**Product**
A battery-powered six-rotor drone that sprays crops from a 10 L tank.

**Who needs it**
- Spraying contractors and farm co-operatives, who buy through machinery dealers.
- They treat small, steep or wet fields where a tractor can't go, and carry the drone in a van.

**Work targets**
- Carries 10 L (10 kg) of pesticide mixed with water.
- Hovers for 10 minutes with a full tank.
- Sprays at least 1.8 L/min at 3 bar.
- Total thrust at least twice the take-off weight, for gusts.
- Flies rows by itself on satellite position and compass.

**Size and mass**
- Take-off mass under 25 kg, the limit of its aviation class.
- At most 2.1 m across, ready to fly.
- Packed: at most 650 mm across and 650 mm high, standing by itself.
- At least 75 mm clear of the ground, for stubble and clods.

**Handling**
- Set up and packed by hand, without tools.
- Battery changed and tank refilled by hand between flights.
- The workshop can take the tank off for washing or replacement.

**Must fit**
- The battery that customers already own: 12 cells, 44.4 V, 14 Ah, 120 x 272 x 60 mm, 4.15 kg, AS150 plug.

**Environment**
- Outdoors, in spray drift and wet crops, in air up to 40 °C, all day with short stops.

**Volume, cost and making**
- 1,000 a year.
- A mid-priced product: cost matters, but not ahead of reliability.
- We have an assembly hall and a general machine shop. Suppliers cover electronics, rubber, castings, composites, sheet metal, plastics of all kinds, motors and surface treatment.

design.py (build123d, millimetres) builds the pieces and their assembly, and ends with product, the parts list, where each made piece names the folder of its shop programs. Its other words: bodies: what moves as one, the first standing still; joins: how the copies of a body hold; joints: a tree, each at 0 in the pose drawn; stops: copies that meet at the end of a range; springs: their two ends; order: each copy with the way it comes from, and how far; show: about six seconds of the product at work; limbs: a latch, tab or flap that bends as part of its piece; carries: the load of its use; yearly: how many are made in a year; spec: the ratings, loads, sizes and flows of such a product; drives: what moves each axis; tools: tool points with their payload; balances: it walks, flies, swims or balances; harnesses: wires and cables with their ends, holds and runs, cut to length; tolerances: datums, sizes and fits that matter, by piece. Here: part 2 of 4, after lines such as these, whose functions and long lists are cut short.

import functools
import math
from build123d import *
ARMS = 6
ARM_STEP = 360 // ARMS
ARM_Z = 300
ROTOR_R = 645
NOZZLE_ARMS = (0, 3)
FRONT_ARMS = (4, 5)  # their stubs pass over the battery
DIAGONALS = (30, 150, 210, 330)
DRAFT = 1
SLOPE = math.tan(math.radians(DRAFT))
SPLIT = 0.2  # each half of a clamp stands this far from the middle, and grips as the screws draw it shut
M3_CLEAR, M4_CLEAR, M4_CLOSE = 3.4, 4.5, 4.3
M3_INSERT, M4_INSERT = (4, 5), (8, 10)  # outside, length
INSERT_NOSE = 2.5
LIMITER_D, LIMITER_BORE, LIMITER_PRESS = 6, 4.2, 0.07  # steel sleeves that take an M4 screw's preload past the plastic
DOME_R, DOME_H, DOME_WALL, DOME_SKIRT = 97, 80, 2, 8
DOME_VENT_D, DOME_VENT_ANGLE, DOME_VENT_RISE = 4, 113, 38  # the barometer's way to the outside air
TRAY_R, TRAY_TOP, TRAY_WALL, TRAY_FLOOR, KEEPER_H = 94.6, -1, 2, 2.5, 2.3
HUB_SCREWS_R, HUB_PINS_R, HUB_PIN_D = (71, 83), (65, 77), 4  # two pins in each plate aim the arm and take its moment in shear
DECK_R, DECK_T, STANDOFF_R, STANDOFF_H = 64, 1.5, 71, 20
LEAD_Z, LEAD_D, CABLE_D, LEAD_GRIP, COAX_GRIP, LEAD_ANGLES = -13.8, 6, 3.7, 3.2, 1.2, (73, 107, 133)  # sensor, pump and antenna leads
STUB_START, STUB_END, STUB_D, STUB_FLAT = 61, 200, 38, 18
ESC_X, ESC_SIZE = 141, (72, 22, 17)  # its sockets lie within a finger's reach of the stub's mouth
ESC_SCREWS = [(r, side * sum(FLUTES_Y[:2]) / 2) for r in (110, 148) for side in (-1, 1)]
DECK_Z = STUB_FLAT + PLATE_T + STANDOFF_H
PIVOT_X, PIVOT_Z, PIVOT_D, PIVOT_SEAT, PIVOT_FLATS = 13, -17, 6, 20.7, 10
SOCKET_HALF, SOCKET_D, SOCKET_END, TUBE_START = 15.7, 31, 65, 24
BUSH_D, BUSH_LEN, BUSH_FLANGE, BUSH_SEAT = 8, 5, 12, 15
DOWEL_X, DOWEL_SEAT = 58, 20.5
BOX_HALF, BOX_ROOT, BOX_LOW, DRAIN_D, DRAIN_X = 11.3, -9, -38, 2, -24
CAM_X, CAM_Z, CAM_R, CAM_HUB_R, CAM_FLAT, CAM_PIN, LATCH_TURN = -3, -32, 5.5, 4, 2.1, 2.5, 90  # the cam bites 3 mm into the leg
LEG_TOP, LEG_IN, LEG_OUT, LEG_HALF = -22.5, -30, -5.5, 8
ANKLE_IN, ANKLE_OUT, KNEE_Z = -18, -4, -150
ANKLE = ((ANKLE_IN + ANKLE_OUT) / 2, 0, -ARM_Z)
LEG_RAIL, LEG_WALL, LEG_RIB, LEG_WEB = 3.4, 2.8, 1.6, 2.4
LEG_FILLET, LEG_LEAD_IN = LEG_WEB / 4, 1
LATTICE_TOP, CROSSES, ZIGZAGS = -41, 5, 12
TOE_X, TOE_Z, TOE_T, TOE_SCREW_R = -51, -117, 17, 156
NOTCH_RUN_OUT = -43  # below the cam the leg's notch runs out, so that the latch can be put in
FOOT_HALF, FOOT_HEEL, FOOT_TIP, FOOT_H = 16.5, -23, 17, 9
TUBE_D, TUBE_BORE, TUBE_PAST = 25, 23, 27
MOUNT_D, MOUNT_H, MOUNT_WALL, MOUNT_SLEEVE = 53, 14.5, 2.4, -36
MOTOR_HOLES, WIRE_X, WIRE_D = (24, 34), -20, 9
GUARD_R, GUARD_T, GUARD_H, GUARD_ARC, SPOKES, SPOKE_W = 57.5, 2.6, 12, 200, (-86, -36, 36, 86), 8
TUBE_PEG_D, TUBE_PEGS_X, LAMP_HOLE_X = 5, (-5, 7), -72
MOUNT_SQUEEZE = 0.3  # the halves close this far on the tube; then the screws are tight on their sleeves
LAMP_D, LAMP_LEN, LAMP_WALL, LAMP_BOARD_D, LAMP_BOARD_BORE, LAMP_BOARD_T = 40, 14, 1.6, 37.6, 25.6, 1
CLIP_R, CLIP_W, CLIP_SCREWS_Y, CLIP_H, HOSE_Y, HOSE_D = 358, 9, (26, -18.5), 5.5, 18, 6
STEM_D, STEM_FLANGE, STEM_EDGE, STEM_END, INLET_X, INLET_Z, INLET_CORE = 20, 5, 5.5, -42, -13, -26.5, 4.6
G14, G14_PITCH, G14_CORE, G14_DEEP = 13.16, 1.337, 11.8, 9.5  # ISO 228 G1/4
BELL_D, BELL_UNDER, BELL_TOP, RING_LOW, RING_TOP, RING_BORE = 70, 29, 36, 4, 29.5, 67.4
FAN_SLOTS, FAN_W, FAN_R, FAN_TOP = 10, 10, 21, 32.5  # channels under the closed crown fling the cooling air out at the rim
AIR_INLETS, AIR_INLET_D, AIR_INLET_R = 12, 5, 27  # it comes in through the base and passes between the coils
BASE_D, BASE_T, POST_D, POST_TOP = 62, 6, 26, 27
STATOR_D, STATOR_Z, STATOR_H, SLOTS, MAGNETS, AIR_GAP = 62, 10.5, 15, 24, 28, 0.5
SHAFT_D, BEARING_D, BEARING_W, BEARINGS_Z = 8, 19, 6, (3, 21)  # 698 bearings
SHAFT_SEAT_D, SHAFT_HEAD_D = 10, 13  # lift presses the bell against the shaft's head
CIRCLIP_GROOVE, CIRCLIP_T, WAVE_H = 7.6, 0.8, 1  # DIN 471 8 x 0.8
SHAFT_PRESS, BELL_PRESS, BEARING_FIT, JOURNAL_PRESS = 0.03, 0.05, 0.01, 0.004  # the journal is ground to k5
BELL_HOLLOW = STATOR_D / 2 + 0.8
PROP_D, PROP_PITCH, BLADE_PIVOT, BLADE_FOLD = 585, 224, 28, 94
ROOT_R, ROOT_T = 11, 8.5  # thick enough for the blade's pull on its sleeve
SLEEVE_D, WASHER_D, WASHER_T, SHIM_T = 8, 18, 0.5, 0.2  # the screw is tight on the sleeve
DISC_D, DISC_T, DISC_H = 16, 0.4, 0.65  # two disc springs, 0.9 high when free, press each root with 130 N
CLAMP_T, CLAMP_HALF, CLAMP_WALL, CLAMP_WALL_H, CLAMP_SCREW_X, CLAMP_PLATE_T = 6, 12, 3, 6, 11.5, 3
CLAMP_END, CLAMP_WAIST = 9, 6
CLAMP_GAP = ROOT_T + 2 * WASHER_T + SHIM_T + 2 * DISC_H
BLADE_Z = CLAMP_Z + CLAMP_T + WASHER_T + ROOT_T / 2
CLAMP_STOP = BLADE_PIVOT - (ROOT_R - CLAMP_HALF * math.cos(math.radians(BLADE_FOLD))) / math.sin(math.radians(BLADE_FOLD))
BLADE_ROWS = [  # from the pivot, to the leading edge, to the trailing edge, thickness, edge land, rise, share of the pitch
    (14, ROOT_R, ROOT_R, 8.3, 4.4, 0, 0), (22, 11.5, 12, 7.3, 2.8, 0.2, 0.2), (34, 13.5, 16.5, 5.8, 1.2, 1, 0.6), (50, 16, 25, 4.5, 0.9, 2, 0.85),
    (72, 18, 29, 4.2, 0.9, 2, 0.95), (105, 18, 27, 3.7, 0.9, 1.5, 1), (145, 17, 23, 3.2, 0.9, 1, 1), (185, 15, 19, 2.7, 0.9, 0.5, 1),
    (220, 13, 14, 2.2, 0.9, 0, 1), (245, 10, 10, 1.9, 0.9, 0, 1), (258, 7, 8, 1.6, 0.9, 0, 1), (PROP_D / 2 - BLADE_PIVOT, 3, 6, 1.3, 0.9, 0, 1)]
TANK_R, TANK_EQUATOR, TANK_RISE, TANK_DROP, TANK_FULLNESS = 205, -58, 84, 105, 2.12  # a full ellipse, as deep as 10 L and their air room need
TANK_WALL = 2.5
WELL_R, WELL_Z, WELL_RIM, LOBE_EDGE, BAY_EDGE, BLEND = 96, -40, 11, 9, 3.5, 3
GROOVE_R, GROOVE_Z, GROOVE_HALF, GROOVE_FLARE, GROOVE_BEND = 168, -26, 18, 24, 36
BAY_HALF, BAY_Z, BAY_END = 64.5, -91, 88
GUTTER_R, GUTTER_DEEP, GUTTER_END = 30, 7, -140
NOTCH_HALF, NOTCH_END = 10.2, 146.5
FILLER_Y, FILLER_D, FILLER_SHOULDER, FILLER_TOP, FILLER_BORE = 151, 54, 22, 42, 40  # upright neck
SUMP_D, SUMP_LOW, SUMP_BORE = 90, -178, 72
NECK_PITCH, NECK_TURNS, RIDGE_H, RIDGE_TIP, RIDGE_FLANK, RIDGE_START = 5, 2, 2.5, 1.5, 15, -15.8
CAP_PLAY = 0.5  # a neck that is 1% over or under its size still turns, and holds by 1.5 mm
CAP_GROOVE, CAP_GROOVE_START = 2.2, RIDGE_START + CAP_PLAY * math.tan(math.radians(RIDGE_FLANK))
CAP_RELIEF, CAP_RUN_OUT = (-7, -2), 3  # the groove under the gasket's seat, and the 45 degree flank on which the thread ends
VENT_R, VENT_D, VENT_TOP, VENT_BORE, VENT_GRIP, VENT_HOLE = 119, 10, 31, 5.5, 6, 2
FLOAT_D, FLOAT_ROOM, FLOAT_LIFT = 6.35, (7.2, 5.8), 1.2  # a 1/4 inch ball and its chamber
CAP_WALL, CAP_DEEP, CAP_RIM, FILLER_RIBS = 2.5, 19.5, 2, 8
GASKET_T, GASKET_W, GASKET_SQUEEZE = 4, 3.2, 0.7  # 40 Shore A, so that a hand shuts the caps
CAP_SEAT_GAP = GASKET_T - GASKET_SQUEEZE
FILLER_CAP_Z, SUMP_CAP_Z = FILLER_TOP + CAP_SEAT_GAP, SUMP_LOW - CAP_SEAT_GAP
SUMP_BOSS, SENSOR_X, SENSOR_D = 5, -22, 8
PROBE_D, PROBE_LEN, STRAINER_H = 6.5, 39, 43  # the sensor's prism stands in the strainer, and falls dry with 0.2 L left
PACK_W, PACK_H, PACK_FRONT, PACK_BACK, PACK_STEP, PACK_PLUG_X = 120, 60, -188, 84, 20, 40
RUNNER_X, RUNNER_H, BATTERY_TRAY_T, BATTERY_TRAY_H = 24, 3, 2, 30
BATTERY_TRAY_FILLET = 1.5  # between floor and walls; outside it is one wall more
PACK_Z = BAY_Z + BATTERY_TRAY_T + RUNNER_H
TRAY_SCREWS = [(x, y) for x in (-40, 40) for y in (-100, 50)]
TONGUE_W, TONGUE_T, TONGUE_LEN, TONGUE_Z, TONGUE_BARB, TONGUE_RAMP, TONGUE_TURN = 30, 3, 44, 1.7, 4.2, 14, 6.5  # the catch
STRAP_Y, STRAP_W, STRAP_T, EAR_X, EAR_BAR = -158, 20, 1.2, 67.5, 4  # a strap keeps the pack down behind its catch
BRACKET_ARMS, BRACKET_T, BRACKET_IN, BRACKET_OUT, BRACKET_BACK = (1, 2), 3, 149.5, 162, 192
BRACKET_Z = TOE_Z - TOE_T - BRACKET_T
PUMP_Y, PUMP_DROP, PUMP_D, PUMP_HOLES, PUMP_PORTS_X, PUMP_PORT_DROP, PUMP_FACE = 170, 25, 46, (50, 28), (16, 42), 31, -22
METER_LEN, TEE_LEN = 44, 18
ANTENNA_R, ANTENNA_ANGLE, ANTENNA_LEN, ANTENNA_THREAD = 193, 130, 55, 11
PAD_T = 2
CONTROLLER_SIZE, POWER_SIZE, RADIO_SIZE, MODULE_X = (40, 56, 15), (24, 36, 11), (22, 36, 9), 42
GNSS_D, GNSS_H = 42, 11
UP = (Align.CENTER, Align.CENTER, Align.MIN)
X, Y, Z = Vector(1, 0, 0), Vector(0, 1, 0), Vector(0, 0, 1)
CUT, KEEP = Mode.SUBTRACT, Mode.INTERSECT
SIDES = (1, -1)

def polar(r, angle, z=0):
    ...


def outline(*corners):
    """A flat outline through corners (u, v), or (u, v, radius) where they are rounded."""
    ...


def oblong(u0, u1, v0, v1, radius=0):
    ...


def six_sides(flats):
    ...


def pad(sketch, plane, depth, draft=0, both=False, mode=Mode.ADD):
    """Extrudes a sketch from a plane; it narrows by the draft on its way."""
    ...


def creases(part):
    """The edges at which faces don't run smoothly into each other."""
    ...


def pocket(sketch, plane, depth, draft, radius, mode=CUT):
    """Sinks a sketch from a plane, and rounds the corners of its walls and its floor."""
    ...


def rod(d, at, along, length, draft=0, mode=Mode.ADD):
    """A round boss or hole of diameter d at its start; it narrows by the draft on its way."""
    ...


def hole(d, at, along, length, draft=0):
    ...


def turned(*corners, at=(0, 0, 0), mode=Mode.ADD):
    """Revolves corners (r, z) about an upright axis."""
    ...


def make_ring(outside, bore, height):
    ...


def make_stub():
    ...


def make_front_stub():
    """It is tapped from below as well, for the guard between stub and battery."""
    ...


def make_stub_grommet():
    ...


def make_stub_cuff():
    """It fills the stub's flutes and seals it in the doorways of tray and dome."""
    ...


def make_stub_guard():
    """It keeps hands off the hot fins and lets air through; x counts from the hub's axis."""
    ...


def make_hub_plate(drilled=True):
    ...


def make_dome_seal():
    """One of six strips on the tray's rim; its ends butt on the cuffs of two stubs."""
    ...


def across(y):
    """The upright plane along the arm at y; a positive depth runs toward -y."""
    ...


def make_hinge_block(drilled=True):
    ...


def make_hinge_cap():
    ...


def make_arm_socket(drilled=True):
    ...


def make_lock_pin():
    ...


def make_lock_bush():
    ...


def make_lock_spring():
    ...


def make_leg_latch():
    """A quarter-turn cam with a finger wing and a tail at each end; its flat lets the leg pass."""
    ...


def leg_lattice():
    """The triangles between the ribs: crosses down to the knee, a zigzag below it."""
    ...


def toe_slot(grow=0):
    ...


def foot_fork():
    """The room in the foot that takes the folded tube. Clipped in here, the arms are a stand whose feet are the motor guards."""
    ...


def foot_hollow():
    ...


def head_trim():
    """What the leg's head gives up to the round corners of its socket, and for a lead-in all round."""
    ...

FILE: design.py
def make_leg():
    ankle, under, wall = FOOT_H - ARM_Z, TOE_Z - TOE_T, LEG_WALL
    with BuildPart(mode=Mode.PRIVATE) as foot:
        pad(outline((FOOT_HEEL, 0), (FOOT_HEEL + 1, -11, 5), (2, -FOOT_HALF, 20), (FOOT_TIP, 2 - FOOT_HALF), (FOOT_TIP + 1, 0), (FOOT_TIP, FOOT_HALF - 2),
                    (2, FOOT_HALF, 20), (FOOT_HEEL + 1, 11, 5)), Plane.XY.offset(-ARM_Z), FOOT_H + 2)
        turned((0, 0), (36, 0), (36, 2), (0, FOOT_H + 2), at=ANKLE, mode=KEEP)
        add(foot_fork(), mode=CUT)
    with BuildPart() as leg:
        pad(outline((LEG_IN, LEG_TOP), (LEG_IN, TOE_Z, 4), (TOE_X, TOE_Z, 2), (TOE_X, under, 2), (LEG_IN - 1, under, 7), (LEG_IN, KNEE_Z),
                    (ANKLE_IN, ankle), (ANKLE_IN, 2 - ARM_Z), (ANKLE_OUT, 2 - ARM_Z), (ANKLE_OUT, ankle), (LEG_OUT, BOX_LOW), (LEG_OUT, LEG_TOP)),
            across(0), LEG_HALF, 0.6, both=True)
        add(head_trim(), mode=CUT)
        add(foot.part)
        for side in SIDES:
            hole(2 * CAM_R + 0.1, (CAM_X, 0, CAM_Z), Y * side, LEG_HALF, -0.6)
            pad(outline((CAM_X - CAM_R + 0.2, CAM_Z - 1.2), (LEG_OUT + 0.2, NOTCH_RUN_OUT), (CAM_X, CAM_Z)), across(0), side * LEG_HALF, -0.6, mode=CUT)
        add(foot_hollow(), mode=CUT)
        pad(toe_slot(), Plane.XY.offset(TOE_Z), -TOE_T - 1, -0.6, mode=CUT)
        pockets = leg_lattice() + oblong(LEG_IN + LEG_RAIL, CAM_X - CAM_R - wall, LATTICE_TOP + 1.5, LEG_TOP - LEG_WEB)
        pockets += outline((LEG_IN + 0.4, TOE_Z), (LEG_IN - 2, TOE_Z - wall), (LEG_IN - 7.5, TOE_Z - wall), (LEG_IN - 7.5, under + wall), (LEG_IN - 3, under + 1), (LEG_IN + 0.4, under - 4))
        for side in SIDES:
            pocket(pockets, across(side * LEG_HALF), side * (LEG_HALF - LEG_WEB / 2), DRAFT, LEG_FILLET)
    return leg.part


# ---------------------------------------------------------------- motor mount, nozzle stem, lamp

MOTOR_SCREWS = [(sx * MOTOR_HOLES[0] / 2, sy * MOTOR_HOLES[1] / 2) for sx in SIDES for sy in SIDES]


def mount_skin():
    with BuildPart(mode=Mode.PRIVATE) as skin:
        rod(2 * MOUNT_H - 0.4, (MOUNT_SLEEVE, 0, 0), X, 17)
        pad(oblong(MOUNT_SLEEVE, 0, -20, 20), Plane.XY.offset(SPLIT), MOUNT_H, DRAFT, mode=KEEP)
        turned((0, SPLIT), (MOUNT_D / 2, SPLIT), (MOUNT_D / 2 - SLOPE * MOUNT_H, MOUNT_H, 1.5), (0, MOUNT_H))
    return skin.part


def mount_half():
    """One half of the tube clamp: a ribbed cup with four screw pillars."""
    inside, roof = MOUNT_D / 2 - MOUNT_WALL, MOUNT_H - MOUNT_WALL
    with BuildPart(mode=Mode.PRIVATE) as room:
        turned((0, 0), (inside, 0), (inside - SLOPE * roof, roof), (0, roof))
        for x, y in MOTOR_SCREWS:
            hole(LIMITER_D + 4.4, (x, y, roof), -Z, roof, DRAFT)
        for x in (MOTOR_HOLES[0] / 2 * side for side in SIDES):
            pad(oblong(x - 1.2, x + 1.2, -MOTOR_HOLES[1] / 2, MOTOR_HOLES[1] / 2), Plane.XY.offset(roof), -roof, DRAFT, mode=CUT)
    with BuildPart(mode=Mode.PRIVATE) as half:
        add(mount_skin())
        add(room.part, mode=CUT)
        hole(TUBE_D, (-MOUNT_D, 0, 0), X, 2 * MOUNT_D)
        for x, y in MOTOR_SCREWS:
            hole(LIMITER_D + 0.4, (x, y, 0), Z, MOUNT_H, 0.6)
        for x in TUBE_PEGS_X:  # they keep the motor upright on the tube
            rod(TUBE_PEG_D - 0.1, (x, 0, TUBE_D / 2 + 0.5), -Z, 2.5, 2)
    return half.part


def guard_spoke(inset=0):
    """The outside of a spoke, or with an inset the channel under it."""
    half = SPOKE_W / 2 - inset
    with BuildPart(mode=Mode.PRIVATE) as spoke:
        pad(oblong(MOUNT_D / 2 - 1.5 + inset, GUARD_R - 1.2 - inset, -half, half), Plane.XY.offset(SPLIT), MOUNT_H, DRAFT)
        pad(outline((0, 0), (GUARD_R, 0), (GUARD_R, GUARD_H - 4 - inset), (0, MOUNT_H - inset)), across(SPOKE_W), 2 * SPOKE_W, mode=KEEP)
    return spoke.part


def make_motor_mount():
    lean = SLOPE * GUARD_H
    band = outline((GUARD_R - GUARD_T, SPLIT), (GUARD_R, SPLIT), (GUARD_R - lean, GUARD_H, 0.8), (GUARD_R - GUARD_T + lean, GUARD_H, 0.8))
    spoke = guard_spoke() - guard_spoke(2)
    with BuildPart() as mount:
        add(mount_half())
        revolve(Rot(0, 0, -GUARD_ARC / 2) * (Plane.XZ * band.face()), Axis.Z, GUARD_ARC)
        for side in SIDES:
            rod(GUARD_T + 0.8, polar(GUARD_R - GUARD_T / 2, side * GUARD_ARC / 2, SPLIT), Z, GUARD_H, DRAFT)
        add([Rot(0, 0, angle) * spoke for angle in SPOKES])
        hole(TUBE_D, (0, 0, 0), X, TUBE_PAST + 5)
        hole(WIRE_D, (WIRE_X, 0, TUBE_D / 2 - 2), Z, 5)
    return mount.part


def make_mount_cover():
    with BuildPart() as cover:
        add(mount_half())
    return cover.part


def make_nozzle_stem(tapped=True):
    top, boss = -MOUNT_H, 13
    with BuildPart() as stem:
        pad(oblong(*[side * (span / 2 + STEM_EDGE) for span in MOTOR_HOLES for side in SIDES], STEM_EDGE), Plane.XY.offset(top), -3, 2)
        for x, y in MOTOR_SCREWS:
            rod(LIMITER_D + 4, (x, y, top), -Z, STEM_FLANGE, 2)
            hole(LIMITER_D + 0.2, (x, y, top), -Z, STEM_FLANGE)
        rod(STEM_D + 1, (0, 0, top), -Z, top - STEM_END, DRAFT)
        for side in SIDES:
            with BuildPart(mode=Mode.PRIVATE) as fin:
                pad(outline((0, top - 1), (side * 17, top - 1), (side * 9, STEM_END + 4), (0, STEM_END + 4)), Plane.YZ.offset(-2), 4)
                pad(oblong(-1.3, 1.3, -20, 20), Plane.XY.offset(top), STEM_END - top, DRAFT, mode=KEEP)
            add(fin.part)
        pad(outline((-boss / 2 - 0.4, top), (-boss / 2, INLET_Z - boss / 2, 6), (boss / 2, INLET_Z - boss / 2, 6), (boss / 2 + 0.4, top)), Plane.YZ, INLET_X)
        hole(G14_CORE, (0, 0, STEM_END), Z, top - STEM_END - 3, 0.6)
        hole(INLET_CORE, (INLET_X, 0, INLET_Z), X, -INLET_X, DRAFT)
        pad(oblong(INLET_X + 2.2, -G14_CORE / 2 - 2, -4.2, 4.2, 1), Plane.XY.offset(top), -6, DRAFT, mode=CUT)
        if tapped:
            hole(G14, (0, 0, STEM_END), Z, G14_DEEP)
            hole(6, (INLET_X, 0, INLET_Z), X, -INLET_X)
    return stem.part


def make_lamp_lens():
    r, lean = LAMP_D / 2, SLOPE * LAMP_LEN
    with BuildPart() as lens:
        turned((LAMP_BOARD_D / 2 + 0.1, 0), (r, 0), (r - lean, LAMP_LEN, 3), (TUBE_D / 2 + 0.1, LAMP_LEN), (TUBE_D / 2 + 0.1, LAMP_LEN - 2),
               (r - LAMP_WALL - lean, LAMP_LEN - 2, 1.2), (r - LAMP_WALL, LAMP_BOARD_T), (LAMP_BOARD_D / 2 + 0.1, LAMP_BOARD_T))
    return lens.part


def make_lamp_board():
    return make_ring(LAMP_BOARD_D, LAMP_BOARD_BORE, LAMP_BOARD_T)


def make_hose_clip():
    with BuildPart() as clip:
        rod(TUBE_D + 4.4, (-CLIP_W / 2, 0, 0), X, CLIP_W)
        rod(HOSE_D + 4, (-CLIP_W / 2, HOSE_Y, 0), X, CLIP_W)
        pad(oblong(-CLIP_W / 2, CLIP_W / 2, *CLIP_SCREWS_Y), Plane.XY, 2.8)
        pad(oblong(-CLIP_W / 2, CLIP_W / 2, -40, 40), Plane.XY.offset(SPLIT), TUBE_D, DRAFT, mode=KEEP)
        for y in CLIP_SCREWS_Y:
            rod(CLIP_W - 1, (0, y, SPLIT), Z, CLIP_H - SPLIT, DRAFT)
            hole(M3_CLEAR, (0, y, 0), Z, CLIP_H)
        hole(TUBE_D, (-CLIP_W, 0, 0), X, 2 * CLIP_W)
        hole(HOSE_D, (-CLIP_W, HOSE_Y, 0), X, 2 * CLIP_W)
    return clip.part


# ---------------------------------------------------------------- motor and propeller

def base_outside():
    """(r, z) from the top of the post to the rim."""
    return [(POST_D / 2 - 0.53, POST_TOP), (POST_D / 2 - 0.03, POST_TOP - 0.5), (POST_D / 2 - 0.03, STATOR_Z), (POST_D / 2 + 1.5, STATOR_Z), (POST_D / 2 + 1.5, BASE_T),
            (MOUNT_D / 2 - 2, BASE_T), (BASE_D / 2, 2.5), (BASE_D / 2, 0)]


def base_inside():
    """(r, z) from the top down: a sliding and a tight bearing seat with a shoulder between them."""
    r, low, high = BEARING_D / 2, BEARINGS_Z[0] + BEARING_W, BEARINGS_Z[1] - WAVE_H
    free, tight = r + BEARING_FIT / 2, r - BEARING_FIT / 2
    return [(r + 0.4, POST_TOP), (free, POST_TOP - 0.4), (free, high), (r - 1.5, high), (r - 1.5, low), (tight, low), (tight, 0.4), (r + 0.4, 0)]


BASE_INLETS = [polar(AIR_INLET_R, (k + 0.5) * 360 / AIR_INLETS) for k in range(AIR_INLETS)]


def make_motor_base():
    with BuildPart() as base:
        turned(*base_outside(), *base_inside()[::-1])
        for x, y in MOTOR_SCREWS:
            hole(4, (x, y, 0), Z, BASE_T)
        hole(WIRE_D, (WIRE_X, 0, 0), Z, BASE_T)
        for at in BASE_INLETS:
            hole(AIR_INLET_D, at, Z, BASE_T)
    return base.part


def bell_crown():
    return [(17, BELL_TOP), (BELL_D / 2 - 0.8, FAN_TOP + 2), (BELL_D / 2, FAN_TOP + 1.2), (BELL_D / 2, RING_TOP)]


def bell_spigot():
    r, low = (RING_BORE + BELL_PRESS) / 2, RING_TOP - 3.8
    return [(r - 0.3, low), (r, low + 0.4), (r, RING_TOP)]


def make_motor_bell():
    """With shaft, ring and magnets in, it is balanced to G6.3 with dabs of epoxy."""
    low, bore = bell_spigot()[0][1], SHAFT_SEAT_D / 2
    with BuildPart() as bell:
        turned((bore, BELL_TOP - 0.3), (bore + 0.3, BELL_TOP), *bell_crown(), *bell_spigot()[::-1], (BELL_HOLLOW, low), (BELL_HOLLOW, BELL_UNDER, 0.4), (bore, BELL_UNDER))
        with BuildSketch(Plane.XY.offset(low)):
            with PolarLocations(BELL_D / 2, FAN_SLOTS, start_angle=180 / FAN_SLOTS):
                SlotCenterToCenter(BELL_D - 2 * FAN_R, FAN_W)
        extrude(amount=FAN_TOP - low, mode=CUT)
        for side in SIDES:
            hole(4, (side * CLAMP_SCREW_X, 0, BELL_UNDER), Z, BELL_TOP - BELL_UNDER)
    return bell.part


def make_rotor_ring():
    return make_ring(BELL_D, RING_BORE, RING_TOP - RING_LOW)


def shaft_head():
    """(r, z) from the top down; the head is also the pilot of the blade clamp."""
    r, top = SHAFT_HEAD_D / 2 - 0.04, BELL_TOP + CLAMP_T - 1
    return [(r - 0.5, top), (r, top - 0.5), (r, BELL_TOP)]


def shaft_journal():
    """(r, z) from the lower end up to the head: the journal, the shoulder on the upper bearing, the seat of the bell."""
    r, seat = (SHAFT_D + JOURNAL_PRESS) / 2, (SHAFT_SEAT_D + SHAFT_PRESS) / 2
    return [(r - 0.4, 0.5), (r, 0.9), (r, POST_TOP), (seat - 0.2, POST_TOP), (seat, POST_TOP + 1), (seat, BELL_TOP), shaft_head()[-1]]


def make_motor_shaft():
    head, journal = shaft_head(), shaft_journal()
    with BuildPart() as shaft:
        turned((0, head[0][1]), *head[:-1], *journal[::-1], (0, journal[0][1]))
        add(Pos(0, 0, BEARINGS_Z[0] - CIRCLIP_T - 0.1) * make_ring(2 * SHAFT_D, CIRCLIP_GROOVE, CIRCLIP_T + 0.1), mode=CUT)
    return shaft.part


def clamp_plan():
    with BuildSketch(mode=Mode.PRIVATE) as plan:
        with Locations(*[(side * BLADE_PIVOT, 0) for side in SIDES]):
            Circle(CLAMP_END)
        flank = [(BLADE_PIVOT, CLAMP_END), (CLAMP_STOP, CLAMP_HALF), (-CLAMP_STOP, CLAMP_HALF), (-BLADE_PIVOT, CLAMP_END)]
        Polygon(*flank, *[(-x, -y) for x, y in flank], align=None)
    return plan.sketch


def make_blade_clamp():
    with BuildPart() as clamp:
        pad(clamp_plan(), Plane.XY, CLAMP_T)
        with Locations(*[(0, side * (CLAMP_HALF - CLAMP_WALL / 2), CLAMP_T) for side in SIDES]):
            Box(2 * CLAMP_STOP, CLAMP_WALL, CLAMP_WALL_H, align=UP)  # the folded blades stop on these walls
        hole(SHAFT_HEAD_D, (0, 0, 0), Z, CLAMP_T)
        for side in SIDES:
            hole(M4_CLEAR, (side * CLAMP_SCREW_X, 0, 0), Z, CLAMP_T)
            hole(4, (side * BLADE_PIVOT, 0, 0), Z, CLAMP_T)
    return clamp.part


def make_clamp_plate():
    with BuildPart() as plate:
        with BuildSketch() as flat:
            flank = [(BLADE_PIVOT, CLAMP_WAIST), (0, CLAMP_HALF - 1.5, 60), (-BLADE_PIVOT, CLAMP_WAIST)]
            add(outline(*flank, *[(-x, -y, *rest) for x, y, *rest in flank]))
            with GridLocations(2 * BLADE_PIVOT, 0, 2, 1):
                Circle(CLAMP_END)
            fillet([corner for corner in flat.vertices() if CLAMP_STOP < abs(corner.X) < BLADE_PIVOT], 4)
            Circle(SHAFT_D / 2, mode=CUT)
            with GridLocations(2 * CLAMP_SCREW_X + 4, 0, 2, 1):
                SlotOverall(12, 7, mode=CUT)
            with GridLocations(2 * BLADE_PIVOT, 0, 2, 1):
                Circle(M4_CLOSE / 2, mode=CUT)
        extrude(amount=CLAMP_PLATE_T)
    return plate.part


def blade_line(row, share, skin):
    """A point of a blade section: share runs from the trailing (0) to the leading edge (1), skin from the underside (-1) to the top (1)."""
    x, lead, trail, thick, land, rise, twist = row
    y, bulge = -trail + share * (lead + trail), math.sin(math.pi * share ** (1 + 0.6 * twist))
    middle = rise + twist * (y * PROP_PITCH / (2 * math.pi * (x + BLADE_PIVOT)) + 0.03 * (lead + trail) * bulge)
    return Vector(x, y, middle + skin * (land + (thick - land) * bulge) / 2)


def make_ccw_blade():
    sections = []
    for row in BLADE_ROWS:
        top, under = ([blade_line(row, k / 8, skin) for k in range(9)] for skin in SIDES)
        skins = [Edge.make_spline(points, parameters=list(range(9))) for points in (top, under[::-1])]
        sections.append(Face(Wire([skins[0], Edge.make_line(top[-1], under[-1]), skins[1], Edge.make_line(under[0], top[0])])))
    with BuildPart() as blade:
        loft(sections)
        pad(outline((BLADE_ROWS[0][0], ROOT_R), (-ROOT_R, ROOT_R, ROOT_R - 0.1), (-ROOT_R, -ROOT_R, ROOT_R - 0.1), (BLADE_ROWS[0][0], -ROOT_R), (BLADE_ROWS[0][0] + 3, 0)),
            Plane.XY, ROOT_T / 2, 2, both=True)
        hole(SLEEVE_D + 0.2, (0, 0, -ROOT_T / 2), Z, ROOT_T)
    return blade.part


def make_cw_blade():
    with BuildPart() as blade:
        add(make_ccw_blade())
        mirror(about=Plane.XZ, mode=Mode.REPLACE)
    return blade.part


# ---------------------------------------------------------------- tank

def battery_bay(grow=0):
    """It widens at its mouth into the grooves of the two front legs; a gutter gives the catch room."""
    x, mouth, front, r = BAY_HALF + grow, -138 + 0.7 * grow, -TANK_R - 60, GUTTER_R + grow
    side = [(x + 27, front), (x + 27, mouth - 9, 4 + grow), (x, mouth, 8 - grow), (x, BAY_END + grow, 6 + grow)]
    with BuildPart(mode=Mode.PRIVATE) as bay:
        pad(outline(*side, *[(-u, *rest) for u, *rest in side[::-1]]), Plane.XY.offset(BAY_Z - grow), 130, -DRAFT)
        fillet(bay.faces().sort_by(Axis.Z)[0].edges(), 2 + grow)
        with Locations(Location((0, GUTTER_END, BAY_Z - GUTTER_DEEP + GUTTER_R), (90, 0, 0))):
            turned((0, -r), (r, -r, r - 1), (r, 100, r - 1), (0, 100))
        fillet([edge for edge in bay.edges(Select.NEW) if (edge @ 0.5).Z < BAY_Z + 1], 8 - grow)
    return bay.part


def thread_ridge(crest, tip, z, turns, *rounding):
    """A right-hand trapezoidal ridge, or the groove for one; its lower flank starts from the crest at z."""
    deep = RIDGE_H + 0.5
    flank = deep * math.tan(math.radians(RIDGE_FLANK))
    section = outline((crest, z, *rounding), (crest, z + tip, *rounding), (crest - deep, z + tip + flank), (crest - deep, z - flank))
    return Solid.sweep(Plane.XZ * section.face(), Edge.make_helix(NECK_PITCH, turns * NECK_PITCH, crest, Z * z), is_frenet=True)


def belly(angle, wall):
    """A point (-r, z) of the tank's section."""
    cos, sin, _ = polar(1, angle)
    swell = (cos ** TANK_FULLNESS + abs(sin) ** TANK_FULLNESS) ** (-1 / TANK_FULLNESS)
    return (wall - swell * TANK_R) * cos, TANK_EQUATOR + (swell * (TANK_RISE if angle > 0 else TANK_DROP) - wall) * sin

@functools.cache
def tank_body(wall=0):
    """The outside of the tank, or with a wall the room inside it."""
    flare, half = math.tan(math.radians(GROOVE_FLARE)), GROOVE_HALF + wall * math.tan(math.radians(45 - GROOVE_FLARE / 2))
    mouth, blend = half + (52 + wall) * flare, BLEND + wall
    trough = outline((-half, GROOVE_Z - wall, 6 + wall), (half, GROOVE_Z - wall, 6 + wall), (mouth, GROOVE_Z + 52), (-mouth, GROOVE_Z + 52))
    toes = [Pos(polar(TOE_SCREW_R, k * ARM_STEP, TOE_Z)) for k in range(ARMS)]
    with BuildPart(mode=Mode.PRIVATE) as groove:
        with BuildLine(Plane.XZ) as way:
            FilletPolyline((STUB_START, GROOVE_Z), (GROOVE_R, GROOVE_Z), (GROOVE_R, SUMP_LOW), radius=GROOVE_BEND)
        sweep(Plane.YZ.offset(STUB_START) * trough.face(), path=way.line)
    with BuildPart(mode=Mode.PRIVATE) as notch:  # the seat on a leg's toe
        pad(oblong(NOTCH_END - wall, TANK_R, -NOTCH_HALF - wall, NOTCH_HALF + wall, 4 + wall), Plane.XY.offset(TOE_Z + wall), -30, -5)
        fillet(notch.faces().sort_by(Axis.Z)[-1].edges(), 2 + wall)
    with BuildPart(mode=Mode.PRIVATE) as body:
        with BuildSketch(Plane.YZ) as section:
            with BuildLine():
                skin = Spline([belly(angle, wall) for angle in range(-84, 71, 14)])
                Polyline(skin @ 1, (0, (skin @ 1).Y), (0, (skin @ 0).Y), skin @ 0)
            make_face()
            well, floor, sump = WELL_R + 0.84 * wall, WELL_Z - wall, SUMP_D / 2 - RIDGE_H - wall
            add(outline((0, floor), (-well, floor, blend), (-well - 14, floor + 80), (0, floor + 80)), mode=CUT)
            fillet(section.vertices().sort_by(Axis.Y)[-1], WELL_RIM - wall)
            add(oblong(-sump, 0, SUMP_LOW + wall, BAY_Z))
            fillet(section.vertices().sort_by_distance((-sump, TANK_EQUATOR - TANK_DROP, 0))[0], 2 + wall)
        revolve(axis=Axis.Z)
        with PolarLocations(0, ARMS):
            add(groove.part, mode=CUT)
        fillet([edge for edge in creases(body.part) if (edge @ 0).Z > KNEE_Z], LOBE_EDGE - wall)
        add(battery_bay(wall), mode=CUT)
        with PolarLocations(0, ARMS):
            add(notch.part, mode=CUT)
        fillet([edge for edge in creases(body.part) if (edge @ 0).Z > KNEE_Z], BAY_EDGE - 0.8 * wall)
        r, shoulder = FILLER_D / 2 - RIDGE_H - wall, FILLER_SHOULDER - wall
        turned((0, -45), (r + 20.6, -45), (r + 11.6 + 0.13 * wall, shoulder, 7 - wall), (r, shoulder, 1 + wall), (r, FILLER_TOP - wall), (0, FILLER_TOP - wall), at=Y * FILLER_Y)
        fillet(body.edges(Select.NEW), blend)
        r = VENT_D / 2 - wall
        with Locations(*[polar(VENT_R, angle) for angle in DIAGONALS]):
            turned((0, 0), (r + 8, 0), (r + 0.3, VENT_TOP - 8), (r, VENT_TOP - wall), (0, VENT_TOP - wall))
        fillet(body.edges(Select.NEW), blend)
        if not wall:
            for d, place in ((FILLER_D, Pos(0, FILLER_Y, FILLER_CAP_Z)), (SUMP_D, Location(Z * SUMP_CAP_Z, (180, 0, 0)))):
                add(place * thread_ridge(d / 2, RIDGE_TIP, RIDGE_START, NECK_TURNS, 0.5))
            with Locations(*[polar(VENT_R, angle, VENT_TOP - VENT_GRIP / 2) for angle in DIAGONALS]):
                turned((0, -0.5), (r, -0.5), (r + 0.6, 0), (r, 2), (0, 2))  # a barb for the vent cap
        r, deep = M4_INSERT[0] / 2 + wall, M4_INSERT[1] + wall
        with Locations(*toes, *[Location((x, y, BAY_Z), (180, 0, 0)) for x, y in TRAY_SCREWS]):
            turned((0, -10), (r, -10), (r, deep, INSERT_NOSE + wall), (0, deep), mode=CUT)  # the wall closes over each blind insert
    return body.part


def make_tank():
    with BuildPart() as tank:
        add(tank_body())
        add(tank_body(TANK_WALL), mode=CUT)
        hole(FILLER_BORE, (0, FILLER_Y, FILLER_TOP), -Z, 2 * TANK_WALL)
        hole(SUMP_BORE, Z * SUMP_LOW, Z, 2 * TANK_WALL)
        with Locations(*[polar(VENT_R, angle) for angle in DIAGONALS]):
            hole(VENT_BORE, Z * VENT_TOP, -Z, 2 * VENT_GRIP)
    return tank.part


def cap_relief(neck):
    """(r, z) from inside the bore up the flank and along the floor of the groove in which a cap's thread ends."""
    floor = neck / 2 + CAP_PLAY + 0.1
    return [(floor - CAP_RUN_OUT, CAP_RELIEF[0] - CAP_RUN_OUT), (floor, CAP_RELIEF[0]), (floor, CAP_RELIEF[1])]


def screw_cap(neck, threaded, ribs=0):
    """A cap with a rim, open downward, with the inside of its top at z = 0."""
    root = neck / 2 + CAP_PLAY
    bore, r = root - RIDGE_H, root + CAP_WALL
    rib = outline((r - 1.8, -4.5), (r + 0.9, -3), (r + 0.9, 3), (r - 1.8, 4.5))
    with BuildPart(mode=Mode.PRIVATE) as cap:
        turned((0, 0), (bore - 0.15, 0), (bore + 0.1, RIDGE_H - CAP_DEEP), (root + 0.2, -CAP_DEEP), (r + CAP_RIM, -CAP_DEEP),
               (r + CAP_RIM - 0.1, CAP_RIM - CAP_DEEP), (r, CAP_RIM - CAP_DEEP), (r - 0.4, CAP_WALL, 3), (0, CAP_WALL))
        for k in range(ribs):
            pad(rib, Plane.XY.offset(1 - CAP_DEEP).rotated((0, 0, k * 360 / ribs)), CAP_DEEP - 2, DRAFT)
        if threaded:
            turned(*cap_relief(neck), (bore - 1, CAP_RELIEF[1]), mode=CUT)
            for k in range(-2, NECK_TURNS):
                add(thread_ridge(root, CAP_GROOVE, CAP_GROOVE_START + k * NECK_PITCH, 1), mode=CUT)
    return cap.part


def make_filler_cap(threaded=True):
    with BuildPart() as cap:
        add(screw_cap(FILLER_D, threaded, FILLER_RIBS))
        hole(6, (0, 0, 0), Z, CAP_WALL)
    return cap.part


def make_sump_cap(tapped=True):
    with BuildPart() as cap:
        add(screw_cap(SUMP_D, tapped))
        for x, d, core in ((0, G14, G14_CORE), (SENSOR_X, SENSOR_D, 6.8)):
            rod(d + 7, (x, 0, CAP_WALL), Z, SUMP_BOSS, 3)
            hole(d if tapped else core, (x, 0, CAP_WALL + SUMP_BOSS), -Z, CAP_WALL + SUMP_BOSS, 0 if tapped else DRAFT)
    return cap.part


def gasket(neck):
    outside = neck + 2 * (CAP_PLAY - RIDGE_H)
    return make_ring(outside, outside - 2 * GASKET_W, GASKET_T)


def make_filler_gasket():
    return gasket(FILLER_D)


def make_sump_gasket():
    return gasket(SUMP_D)


def make_vent_cap():
    """It stays on: the air of a lobe leaves by its hole, until the liquid floats the ball up against the seat."""
    r, room, high = VENT_D / 2, FLOAT_ROOM[0] / 2, FLOAT_ROOM[1]
    with BuildPart() as cap:
        turned((VENT_HOLE / 2, high), (room - 0.1, high - 0.8), (room, 0), (r - 0.4, 0), (r - 0.2, -VENT_GRIP), (r + 2.4, -VENT_GRIP),
               (r + 2.1, high - 2), (r - 1, high + 1.5), (VENT_HOLE / 2, high + 1.5))
    return cap.part


def battery_trough(wall):
    """The room for the pack, or with a wall the outside of its tray; it runs out to the front."""
    half = PACK_W / 2 + 0.3 + wall
    with BuildPart(mode=Mode.PRIVATE) as trough:
        pad(oblong(-half, half, PACK_FRONT - 60, PACK_BACK - 0.15 + wall, 4 + wall), Plane.XY.offset(BATTERY_TRAY_T - wall), BATTERY_TRAY_H, -2.5)
        fillet(trough.faces().sort_by(Axis.Z)[0].edges(), BATTERY_TRAY_FILLET + wall)
    return trough.part


def make_battery_tray():
    """Its origin lies on the floor of the bay, under the hub's axis."""
    t, back = BATTERY_TRAY_T, PACK_BACK
    catch, root, face, top = PACK_FRONT - 0.5, PACK_FRONT + TONGUE_LEN, TONGUE_Z + TONGUE_T, t + RUNNER_H + TONGUE_BARB
    rim, slot = Plane((0, STRAP_Y, BATTERY_TRAY_H)), STRAP_W / 2 + 1
    with BuildPart() as tray:
        add(battery_trough(t))
        add(battery_trough(0), mode=CUT)
        pad(outline((PACK_FRONT, 0), (PACK_FRONT + 2, BATTERY_TRAY_H, 4), (back + 10, BATTERY_TRAY_H), (back + 10, 0)), Plane.YZ, PACK_W, both=True, mode=KEEP)
        for side in SIDES:
            pad(oblong(side * RUNNER_X - 0.8, side * RUNNER_X + 0.8, PACK_FRONT + 1, back - 1), Plane.XY.offset(t), RUNNER_H, 2)
            pad(oblong(side * (PACK_W / 2 + 2), side * (EAR_X + EAR_BAR), -slot - EAR_BAR, slot + EAR_BAR, 1), rim, -EAR_BAR, DRAFT)  # an ear for the strap
            pad(oblong(side * (EAR_X - 3), side * EAR_X, -slot, slot), rim, -EAR_BAR, -DRAFT, mode=CUT)
        pad(oblong(-TONGUE_W / 2 - 2, TONGUE_W / 2 + 2, PACK_FRONT - 1, root), Plane.XY, t, mode=CUT)
        pad(oblong(-RUNNER_X, RUNNER_X, root, root + 8), Plane.XY.offset(t), face - t)  # ties the tongue's root to the runners
        for y in (-110, -15):
            pad(oblong(-RUNNER_X + 6, RUNNER_X - 6, y, y + 80, 8), Plane.XY, t, mode=CUT)
        with BuildPart(mode=Mode.PRIVATE) as tongue:
            pad(outline((root + 4, TONGUE_Z), (root + 4, face), (catch + 0.05, face), (catch, top), (catch - 1.5, top),
                        (catch - TONGUE_RAMP, TONGUE_Z + t), (catch - TONGUE_RAMP, TONGUE_Z)), Plane.YZ.offset(-TONGUE_W), 2 * TONGUE_W)
            pad(oblong(-TONGUE_W / 2, TONGUE_W / 2, catch - 2 * TONGUE_RAMP, 0), Plane.XY, top, DRAFT, mode=KEEP)
            for side in SIDES:  # corings under the barb
                pad(oblong(side * 1.2, side * (TONGUE_W / 2 - 2.5), catch - 6, catch - 3), Plane.XY.offset(TONGUE_Z), TONGUE_T, 3, mode=CUT)
        add(tongue.part)
        for x, y in TRAY_SCREWS:
            hole(M4_CLEAR + 1, (x, y, 0), Z, t)
    return tray.part


PUMP_SCREWS = [(sx * PUMP_HOLES[0] / 2, sy * PUMP_HOLES[1] / 2) for sx in SIDES for sy in SIDES]


def make_pump_bracket():
    middle, wide = (BRACKET_IN + BRACKET_OUT) / 2, BRACKET_OUT - BRACKET_IN
    with BuildPart() as bracket:
        with BuildSketch():
            SlotArc(Edge.make_three_point_arc(polar(middle, ARM_STEP - 1), Y * middle, polar(middle, ANTENNA_ANGLE + 2)), wide)
            add(outline((-55, 140), (55, 140), (34, BRACKET_BACK, 6), (-34, BRACKET_BACK, 6)))
            with Locations(polar((middle + ANTENNA_R) / 2, ANTENNA_ANGLE)):
                SlotCenterToCenter(ANTENNA_R - middle, 14, rotation=ANTENNA_ANGLE)
            Circle(BRACKET_IN, mode=CUT)
            with Locations(*[polar(TOE_SCREW_R, k * ARM_STEP) for k in BRACKET_ARMS]):
                SlotCenterToCenter(2.5, M4_CLEAR, mode=CUT)  # the slots take up the tank's shrinkage
            with Locations(*[(x, PUMP_Y + y) for x, y in PUMP_SCREWS]):
                Circle(M4_CLEAR / 2, mode=CUT)
            with Locations(polar(ANTENNA_R, ANTENNA_ANGLE)):
                Circle(6.6 / 2, mode=CUT)
        extrude(amount=BRACKET_T)
    return bracket.part


# ---------------------------------------------------------------- bought parts

CAP_HEADS = {3: (5.5, 3, 2.5), 4: (7, 4, 3)}  # ISO 4762: head diameter, height, key
BUTTON_HEADS = {3: (5.7, 1.65, 2), 4: (7.6, 2.2, 2.5)}  # ISO 7380
LOCK_NUTS = {3: (5.5, 2.4, 4), 6: (10, 5.2, 7)}  # ISO 10511: across flats, hexagon, height
PIVOT_LEN, PIVOT_THREAD, LATCH_PIN_LEN, HUB_PIN_LEN, STANDOFF_FLATS = 52, 10, 12, 8, 5.5
ELBOW_AXIS, ELBOW_REACH, FITTING_LEN, PORT_LEN, TEE_REACH, SENSOR_H = 16.5, 27, 19, 14, 20, 9
NOZZLE_THREAD, NOZZLE_PITCH = 17.46, 1.588  # 11/16-16, as on spray nozzle caps


def hexagon(flats, z, height, mode=Mode.ADD):
    pad(six_sides(flats), Plane.XY.offset(z), height, mode=mode)


def make_screw(d, length, heads=CAP_HEADS):
    head, high, key = heads[d]
    crown = [(head / 2, high, 0.3)] if heads is CAP_HEADS else [(head / 2, 0.3), (0.36 * head, high, 0.8)]
    with BuildPart() as screw:
        turned((0, -length), (0.38 * d, -length), (d / 2, 0.12 * d - length), (d / 2, 0), (head / 2, 0), *crown, (0, high))
        hexagon(key, high, -0.55 * high, CUT)
    return screw.part


def make_lock_nut(d):
    flats, high, total = LOCK_NUTS[d]
    with BuildPart() as nut:
        hexagon(flats, 0, high)
        rod(0.94 * flats, Z * high, Z, total - high, 16)
        hole(d, (0, 0, 0), Z, total)
    return nut.part


def make_insert(d, outside, length):
    with BuildPart() as insert:
        turned((d / 2, 0), (outside / 2, 0), (outside / 2, -length), (d / 2, -length))
    return insert.part


def make_blind_insert():
    with BuildPart() as insert:
        turned((0, 0), (M4_INSERT[0] / 2, 0), (M4_INSERT[0] / 2, -M4_INSERT[1], INSERT_NOSE + 0.5), (0, -M4_INSERT[1]))
        hole(4, (0, 0, 0), -Z, M4_INSERT[1] - 1)
    return insert.part


def make_pivot_bolt():
    with BuildPart() as bolt:
        hexagon(PIVOT_FLATS, 0, 4)
        turned((0, -PIVOT_LEN), (PIVOT_D / 2 - 0.6, -PIVOT_LEN), (PIVOT_D / 2, 0.6 - PIVOT_LEN), (PIVOT_D / 2, 0), (0, 0))
    return bolt.part


def make_pivot_bush():
    r = PIVOT_D / 2 + 0.03
    with BuildPart() as bush:
        turned((r, -BUSH_LEN), (BUSH_D / 2 - 0.3, -BUSH_LEN), (BUSH_D / 2, 0.5 - BUSH_LEN), (BUSH_D / 2, 0), (BUSH_FLANGE / 2, 0), (BUSH_FLANGE / 2, 1), (r, 1))
    return bush.part


def make_spring_pin(d, length):
    with BuildPart() as pin:
        turned((0.3 * d, 0), (d / 2, 0), (d / 2, length - 0.2 * d), (0.45 * d, length), (0.3 * d, length))
        pad(oblong(-0.06 * d, 0.06 * d, -d, 0), Plane.XY, length, mode=CUT)
    return pin.part


def make_grommet(seat, bore):
    flange, half = seat / 2 + min(0.8, bore / 3), TRAY_WALL / 2 + 0.1
    with BuildPart() as grommet:
        lip = [(seat / 2, half), (flange, half), (flange, half + 1.4, 0.8), (bore / 2, half + 1.4)]
        turned(*lip, *[(r, -z, *rest) for r, z, *rest in lip[::-1]])
    return grommet.part


def make_standoff():
    with BuildPart() as standoff:
        Cylinder(0.59 * STANDOFF_FLATS, STANDOFF_H, align=UP)
        chamfer(standoff.edges().filter_by(GeomType.CIRCLE), 0.08 * STANDOFF_FLATS)
        with BuildSketch():
            RegularPolygon(STANDOFF_FLATS / 2, 6, major_radius=False, rotation=30)
        extrude(amount=STANDOFF_H, mode=KEEP)
        hole(3, (0, 0, 0), Z, STANDOFF_H)
    return standoff.part


def make_arm_tube():
    start = STUB_END + TUBE_START - ROTOR_R
    with BuildPart() as tube:
        rod(TUBE_D, X * start, X, TUBE_PAST - start)
        hole(TUBE_BORE, X * start, X, TUBE_PAST - start)
        for d, x, way in ((4.2, STUB_END + DOWEL_X - ROTOR_R, Z), (WIRE_D + 2, WIRE_X - 0.5, Z), (6, LAMP_HOLE_X, -Z),
                          *[(TUBE_PEG_D, x, Z * side) for x in TUBE_PEGS_X for side in SIDES]):
            hole(d, X * x, way, TUBE_D)
    return tube.part


def make_tube_plug():
    r, sleeve = TUBE_BORE / 2 + 0.02, TUBE_BORE / 2 - 1.2
    with BuildPart() as plug:
        turned((0, 0), (sleeve - 1.6, 0), (sleeve - 1.6, -13), (sleeve, -13), (sleeve, 0), (TUBE_D / 2, 0), (TUBE_D / 2, 4, 1.6), (0, 4))
        with Locations(*[Z * -2.8 * k for k in range(1, 5)]):
            turned((sleeve, 0), (r, 0), (r, 0.9), (sleeve, 0.9))
    return plug.part


def make_stator():
    with BuildPart() as stator:
        with BuildSketch():
            Circle(STATOR_D / 2)
            Circle(STATOR_D / 2 - 1.5, mode=CUT)
            with PolarLocations(STATOR_D / 2, SLOTS, start_angle=180 / SLOTS):
                Rectangle(5, 1.6, mode=CUT)
            with PolarLocations(23, SLOTS):
                Rectangle(14, 2.6)
            Circle(17)
            Circle(POST_D / 2, mode=CUT)
        extrude(amount=STATOR_H)
    return stator.part


def make_winding():
    with BuildPart(mode=Mode.PRIVATE) as coil:
        pad(outline((18, -2.1), (29, -3.5), (29, 3.5), (18, 2.1)), Plane.XY.offset(-2.5), STATOR_H + 5)
        pad(oblong(17, 30, -1.3, 1.3), Plane.XY, STATOR_H, mode=CUT)
    with BuildPart() as winding:
        turned((17, -3), (22, -3), (22, -1.5), (17, -1.5))  # the links between the coils
        with PolarLocations(0, SLOTS):
            add(coil.part)
    return winding.part


def make_magnet_set():
    with BuildPart() as magnets:
        add(Pos(0, 0, -1.5) * make_ring(RING_BORE - 0.1, STATOR_D + 2 * AIR_GAP, STATOR_H + 1.5))  # the magnets stand on their spacing comb
        with PolarLocations(STATOR_D / 2, MAGNETS):
            Box(8, 1.2, STATOR_H, align=UP, mode=CUT)
    return magnets.part


def make_wave_washer(outside, bore, sheet, high, waves=3):
    crest = (high - sheet) / 2
    rims = [Edge.make_spline([polar(d / 2, a, crest + crest * math.cos(math.radians(waves * a))) for a in range(0, 360, 10)], periodic=True) for d in (bore, outside)]
    with BuildPart() as washer:
        extrude(Face.make_surface_from_curves(*rims), amount=sheet, dir=Z)
    return washer.part


def make_disc_spring():
    """It stands on its outer rim."""
    bore = SLEEVE_D / 2 + 0.1
    with BuildPart() as disc:
        turned((DISC_D / 2, 0), (DISC_D / 2, DISC_T), (bore, DISC_H), (bore, DISC_H - DISC_T))
    return disc.part


def make_circlip():
    with BuildPart() as clip:
        with BuildSketch():
            with Locations((0, 0.3)):
                Circle(CIRCLIP_GROOVE / 2 + 1.2)
            with Locations((0, -4.5)):
                RectangleRounded(6.6, 4.4, 1.2)
                Rectangle(1.8, 6, mode=CUT)
            Circle(CIRCLIP_GROOVE / 2, mode=CUT)
            with Locations((-2.1, -5.4), (2.1, -5.4)):
                Circle(0.6, mode=CUT)
        extrude(amount=CIRCLIP_T)
    return clip.part


def make_module(size, radius=3):
    """A cased electronic unit, or the foam tape under it."""
    with BuildPart() as case:
        pad(oblong(-size[0] / 2, size[0] / 2, -size[1] / 2, size[1] / 2, radius), Plane.XY, size[2])
        if size[2] > PAD_T:
            chamfer(case.faces().sort_by(Axis.Z)[-1].edges(), 1)
    return case.part


def make_gnss_receiver():
    with BuildPart() as puck:
        turned((0, 0), (GNSS_D / 2, 0), (GNSS_D / 2, GNSS_H, 5), (0, GNSS_H))
    return puck.part


def make_speed_controller():
    """Its heat spreader, at z = 0, lies against the roof of the stub's bore, with thermal paste."""
    length, half, high = ESC_SIZE[0], ESC_SIZE[1] / 2, ESC_SIZE[2]
    with BuildPart() as esc:
        pad(outline((-half, -high, 1), (half, -high, 1), (half, -1), (half - 1, 0), (1 - half, 0), (-half, -1)), Plane.YZ, length / 2, both=True)
        for r, y in ESC_SCREWS:
            hole(3, (r - ESC_X, y, 0), -Z, 6)
    return esc.part


def make_battery():
    half = PACK_W / 2
    with BuildPart() as pack:
        pad(oblong(-half, half, PACK_FRONT, PACK_BACK, 7), Plane.XY, PACK_H)
        chamfer(pack.faces().sort_by(Axis.Z)[-1].edges() + pack.faces().sort_by(Axis.Z)[0].edges(), 0.6)
        pad(oblong(-half, half, PACK_FRONT, PACK_FRONT + PACK_STEP), Plane.XY.offset(34), PACK_H, mode=CUT)
        for side in SIDES:  # cheeks that guard the plug
            pad(outline((PACK_FRONT + 7, 33), (PACK_FRONT + PACK_STEP + 1, 33), (PACK_FRONT + PACK_STEP + 1, PACK_H - 1), (PACK_FRONT + 7, 44)), Plane.YZ.offset(side * half), -side * 5)
        pad(oblong(-28, 22, PACK_FRONT + 2, PACK_FRONT + PACK_STEP + 6, 4), Plane.XY.offset(39), 4)  # handle
        pad(oblong(-22, 16, PACK_FRONT + 7, PACK_FRONT + PACK_STEP, 2), Plane.XY.offset(39), 4, mode=CUT)
        pad(oblong(-32, 46, 9, 25, 3), across(PACK_FRONT), -1, mode=CUT)  # charge gauge with its button and lamps
        rod(8, (-22, PACK_FRONT, 17), Y, 2)
        with Locations(*[(x, PACK_FRONT + 0.4, 17) for x in range(-10, 40, 7)]):
            rod(3, (0, 0, 0), Y, 1)
    return pack.part


def make_battery_strap():
    """It lies over the pack; each end goes round the bar of an ear and back onto itself. Its origin is the tray's."""
    t, top, high, low, out = STRAP_T, PACK_Z - BAY_Z + PACK_H, BATTERY_TRAY_H, BATTERY_TRAY_H - EAR_BAR, EAR_X + EAR_BAR
    over = [(PACK_W / 2 + t, top + t, 1.5), (EAR_X - 3, high + 18), (out + t, high), (out + t, low - t, t), (EAR_X - t, low - t, t), (EAR_X - t, high), (PACK_W / 2, top)]
    with BuildPart() as strap:
        pad(outline(*over, *[(-x, *rest) for x, *rest in over[::-1]]), across(STRAP_Y), STRAP_W / 2, both=True)
        for side in SIDES:
            eye = [(EAR_X, low), (out, low), (out, high), (EAR_X - 2.7, high + 15), (EAR_X, high)]
            pad(outline(*[(side * x, z) for x, z in eye]), across(STRAP_Y), STRAP_W, both=True, mode=CUT)
    return strap.part


def make_float():
    with BuildPart() as ball:
        Sphere(FLOAT_D / 2)
    return ball.part


def make_dome_vent():
    """A membrane across its bore lets air through and keeps spray out; it isn't drawn"""
    r, under = DOME_VENT_D / 2, -DOME_WALL - 0.1
    with BuildPart() as vent:
        turned((1, under - 2), (r - 0.3, under - 2), (r + 0.3, under), (r, under), (r, 0), (r + 1.5, 0), (r + 1.5, 1.2, 0.8), (1, 1.2))
    return vent.part


def make_vent_valve():
    with BuildPart() as valve:
        turned((0.8, -CAP_WALL - 4), (2, -CAP_WALL - 4), (3.4, -CAP_WALL), (3.15, -CAP_WALL), (3.15, 0), (7, 0), (6.5, 1.5), (0.8, 2))
    return valve.part


def make_strainer():
    """A thin mesh dome that is pushed into the sump's opening; its flange is shut in by the cap."""
    r = SUMP_BORE / 2 + 0.15
    with BuildPart() as strainer:
        turned((r - 1, 0.6), (r + 3, 0.6), (r + 3, CAP_SEAT_GAP), (r, CAP_SEAT_GAP), (r, 6), (r - 3, STRAINER_H), (0, STRAINER_H),
               (0, STRAINER_H - 1), (r - 4, STRAINER_H - 1), (r - 1, 6))
        with Locations((0, 0, 5)), PolarLocations(r - 2, 18):
            Box(12, 4, STRAINER_H, align=UP, mode=CUT)
    return strainer.part


def make_sump_elbow():
    with BuildPart() as elbow:
        hexagon(16, 0, 5.5)
        rod(G14, (0, 0, 0), -Z, 7)
        turned((0, 5.5), (9, 5.5), (9, ELBOW_AXIS + 9, 8), (0, ELBOW_AXIS + 9))
        rod(17, Z * ELBOW_AXIS, X, ELBOW_REACH - 3)
        rod(14, Z * ELBOW_AXIS, X, ELBOW_REACH)
        hole(7, Z * -7, Z, ELBOW_AXIS + 10)
        hole(6.8, Z * ELBOW_AXIS, X, ELBOW_REACH)
    return elbow.part


def make_hose_fitting():
    with BuildPart() as fitting:
        hexagon(12, 0, 4)
        turned((0, -5), (3, -5), (3, 0), (5.9, 0), (5.9, FITTING_LEN - 2.5, 0.6), (4, FITTING_LEN - 2.5), (4, FITTING_LEN - 1.4), (5, FITTING_LEN - 1.4), (5, FITTING_LEN), (0, FITTING_LEN))
        hole(3, Z * -5, Z, FITTING_LEN + 5)
    return fitting.part


def make_level_sensor():
    with BuildPart() as sensor:
        hexagon(12, 0, 3)
        rod(9, (0, 0, 0), Z, SENSOR_H)
        rod(SENSOR_D, (0, 0, 0), -Z, CAP_WALL + SUMP_BOSS)
        turned((0, 0), (PROBE_D / 2, 0), (PROBE_D / 2, PROBE_D / 2 - PROBE_LEN), (0, -PROBE_LEN))
    return sensor.part


def make_nozzle_valve():
    with BuildPart() as valve:
        turned((3, 7), (G14 / 2, 7), (G14 / 2, 0), (NOZZLE_THREAD / 2, 0), (NOZZLE_THREAD / 2, -14), (3, -14))
    return valve.part


def make_nozzle_cap():
    with BuildPart() as cap:
        turned((NOZZLE_THREAD / 2, -0.5), (12.5, -0.5), (12.5, -11, 1), (10.5, -12), (10, -20, 3), (5, -20), (5, -16), (NOZZLE_THREAD / 2, -16))
        for side in SIDES:
            pad(outline((side * 9.5, -0.5), (side * 15, -0.5, 1), (side * 13, -17, 2), (side * 9.5, -17)), Plane.XZ, 2, both=True)
    return cap.part


def make_nozzle_tip():
    with BuildPart() as tip:
        turned((3, -14), (7.5, -14), (7.5, -16), (5, -16), (5, -23, 3), (0.9, -23), (0.9, -20), (3, -19))
        pad(outline((0, -20.5), (-1.2, -23), (1.2, -23)), Plane.YZ, 6, both=True, mode=CUT)  # the vee that spreads the fan
    return tip.part


def make_pump():
    """It hangs from its foot at z = 0; the motor points to -x and both ports to -y."""
    axis = Z * -PUMP_DROP
    with BuildPart() as pump:
        rod(PUMP_D, axis + X * 4, -X, 62)
        fillet(pump.faces().sort_by(Axis.X)[0].edges(), 3)
        pad(oblong(PUMP_FACE, -PUMP_FACE, -PUMP_DROP - 22, -4, 6), Plane.YZ.offset(3), 51)
        pad(oblong(-31, 31, -19, 19, 4), Plane.XY, -9)
        hole(24, axis + X * -52, X, 50)
        hole(5.1, axis + X * -52, -X, 6)
        for x, y in PUMP_SCREWS:
            hole(4, (x, y, 0), -Z, 8)
        inlet, outlet = (Vector(x, PUMP_FACE, -PUMP_PORT_DROP) for x in PUMP_PORTS_X)
        rod(17, inlet, -Y, PORT_LEN)
        hole(7, inlet - Y * PORT_LEN, Y, PORT_LEN + 22)
        hole(G14, outlet, Y, 9)
        hole(7, outlet, Y, 22)
        hole(6, inlet + Y * 17, X, outlet.X - inlet.X)
    return pump.part


def make_pump_rotor():
    with BuildPart() as rotor:
        rod(23.9, (-51.9, 0, -PUMP_DROP), X, 49.8)
        rod(5, (-51.9, 0, -PUMP_DROP), -X, 5.5)
    return rotor.part


def make_flow_meter():
    with BuildPart() as meter:
        rod(G14, (0, 0, 0), -Z, 7)
        rod(18, (0, 0, 0), Z, METER_LEN)
        rod(32, (0, -11, METER_LEN / 2), Y, 22)
        hole(6, Z * -7, Z, METER_LEN + 7)
        hole(G14, Z * METER_LEN, -Z, 9)
    return meter.part


def make_tee():
    with BuildPart() as tee:
        hexagon(16, 0, 5.5)
        rod(G14, (0, 0, 0), -Z, 7)
        rod(12, (0, 0, 0), Z, TEE_LEN)
        rod(13, (-TEE_REACH, 0, TEE_LEN), X, 2 * TEE_REACH)
        hole(5, Z * -7, Z, TEE_LEN + 8)
        hole(4, (-TEE_REACH, 0, TEE_LEN), X, 2 * TEE_REACH)
    return tee.part


def make_antenna():
    with BuildPart() as antenna:
        turned((0, ANTENNA_THREAD), (3.175, ANTENNA_THREAD), (3.175, 0), (4.5, 0), (4.5, -10), (3.5, -12), (3, -ANTENNA_LEN, 2), (0, -ANTENNA_LEN))  # SMA, 1/4-36
    return antenna.part


def make_antenna_nut():
    with BuildPart() as nut:
        hexagon(8, 0, 2.5)
        hole(6.35, (0, 0, 0), Z, 2.5)
    return nut.part


# ---------------------------------------------------------------- assembly

SUMP_SEAT = SUMP_CAP_Z - CAP_WALL - SUMP_BOSS
PORT_Y, PORT_Z = PUMP_Y + PUMP_FACE, BRACKET_Z - PUMP_PORT_DROP
MODULE_Z = DECK_Z + DECK_T + PAD_T
GNSS_Z = MODULE_Z + CONTROLLER_SIZE[2] + PAD_T
GROMMET_R = TRAY_R - SLOPE * (TRAY_TOP - LEAD_Z) - TRAY_WALL / 2
LAMP_X = MOUNT_SLEEVE - LAMP_LEN
PLATE_Z = BELL_TOP + CLAMP_T + CLAMP_GAP
SHIM_Z = PLATE_Z - 2 * DISC_H - SHIM_T
FLOAT_Z = VENT_TOP + math.sqrt(FLOAT_D ** 2 - VENT_BORE ** 2) / 2
MOTOR_LIMITER = 2 * MOUNT_H - MOUNT_SQUEEZE
STEM_LIMITER = MOTOR_LIMITER + STEM_FLANGE
PLAIN_ARMS = [k for k in range(ARMS) if k not in NOZZLE_ARMS]


def facing(at, way):
    """Puts a piece's origin at a point, with its z along the way."""
    return Plane(at, x_dir=-Z if abs(way.X) > 0.5 else X, z_dir=way).location


if __name__ == "__main__":
    hub = Location((0, 0, ARM_Z))
    arms = [hub * Rot(0, 0, k * ARM_STEP) for k in range(ARMS)]
    hinges = [a * Pos(STUB_END, 0, 0) for a in arms]
    tips = [a * Pos(ROTOR_R, 0, 0) for a in arms]
    motors = [t * Pos(0, 0, MOUNT_H) for t in tips]
    rotors = [m * Rot(0, 0, 90) for m in motors]
    sprayers = [tips[k] for k in NOZZLE_ARMS]
    guards = arms + [arms[k] * Rot(180, 0, 0) for k in FRONT_ARMS]  # the front stubs have one below as well
    clips = [hub * Pos(side * CLIP_R, 0, 0) for side in SIDES]
    roots = [Location((0, side * BLADE_PIVOT, BLADE_Z), (0, 0, side * (90 + BLADE_FOLD))) for side in SIDES]

    stub, grommet, plate, esc, standoff = make_stub(), make_stub_grommet(), make_hub_plate(), make_speed_controller(), make_standoff()
    cuff, dome_seal, hub_pin, stub_guard = make_stub_cuff(), make_dome_seal(), make_spring_pin(HUB_PIN_D, HUB_PIN_LEN), make_stub_guard()
    front_stub = make_front_stub()
    block, cap, socket, latch, leg = make_hinge_block(), make_hinge_cap(), make_arm_socket(), make_leg_latch(), make_leg()
    lock_pin, lock_bush, lock_spring, latch_pin = make_lock_pin(), make_lock_bush(), make_lock_spring(), make_spring_pin(CAM_PIN, LATCH_PIN_LEN)
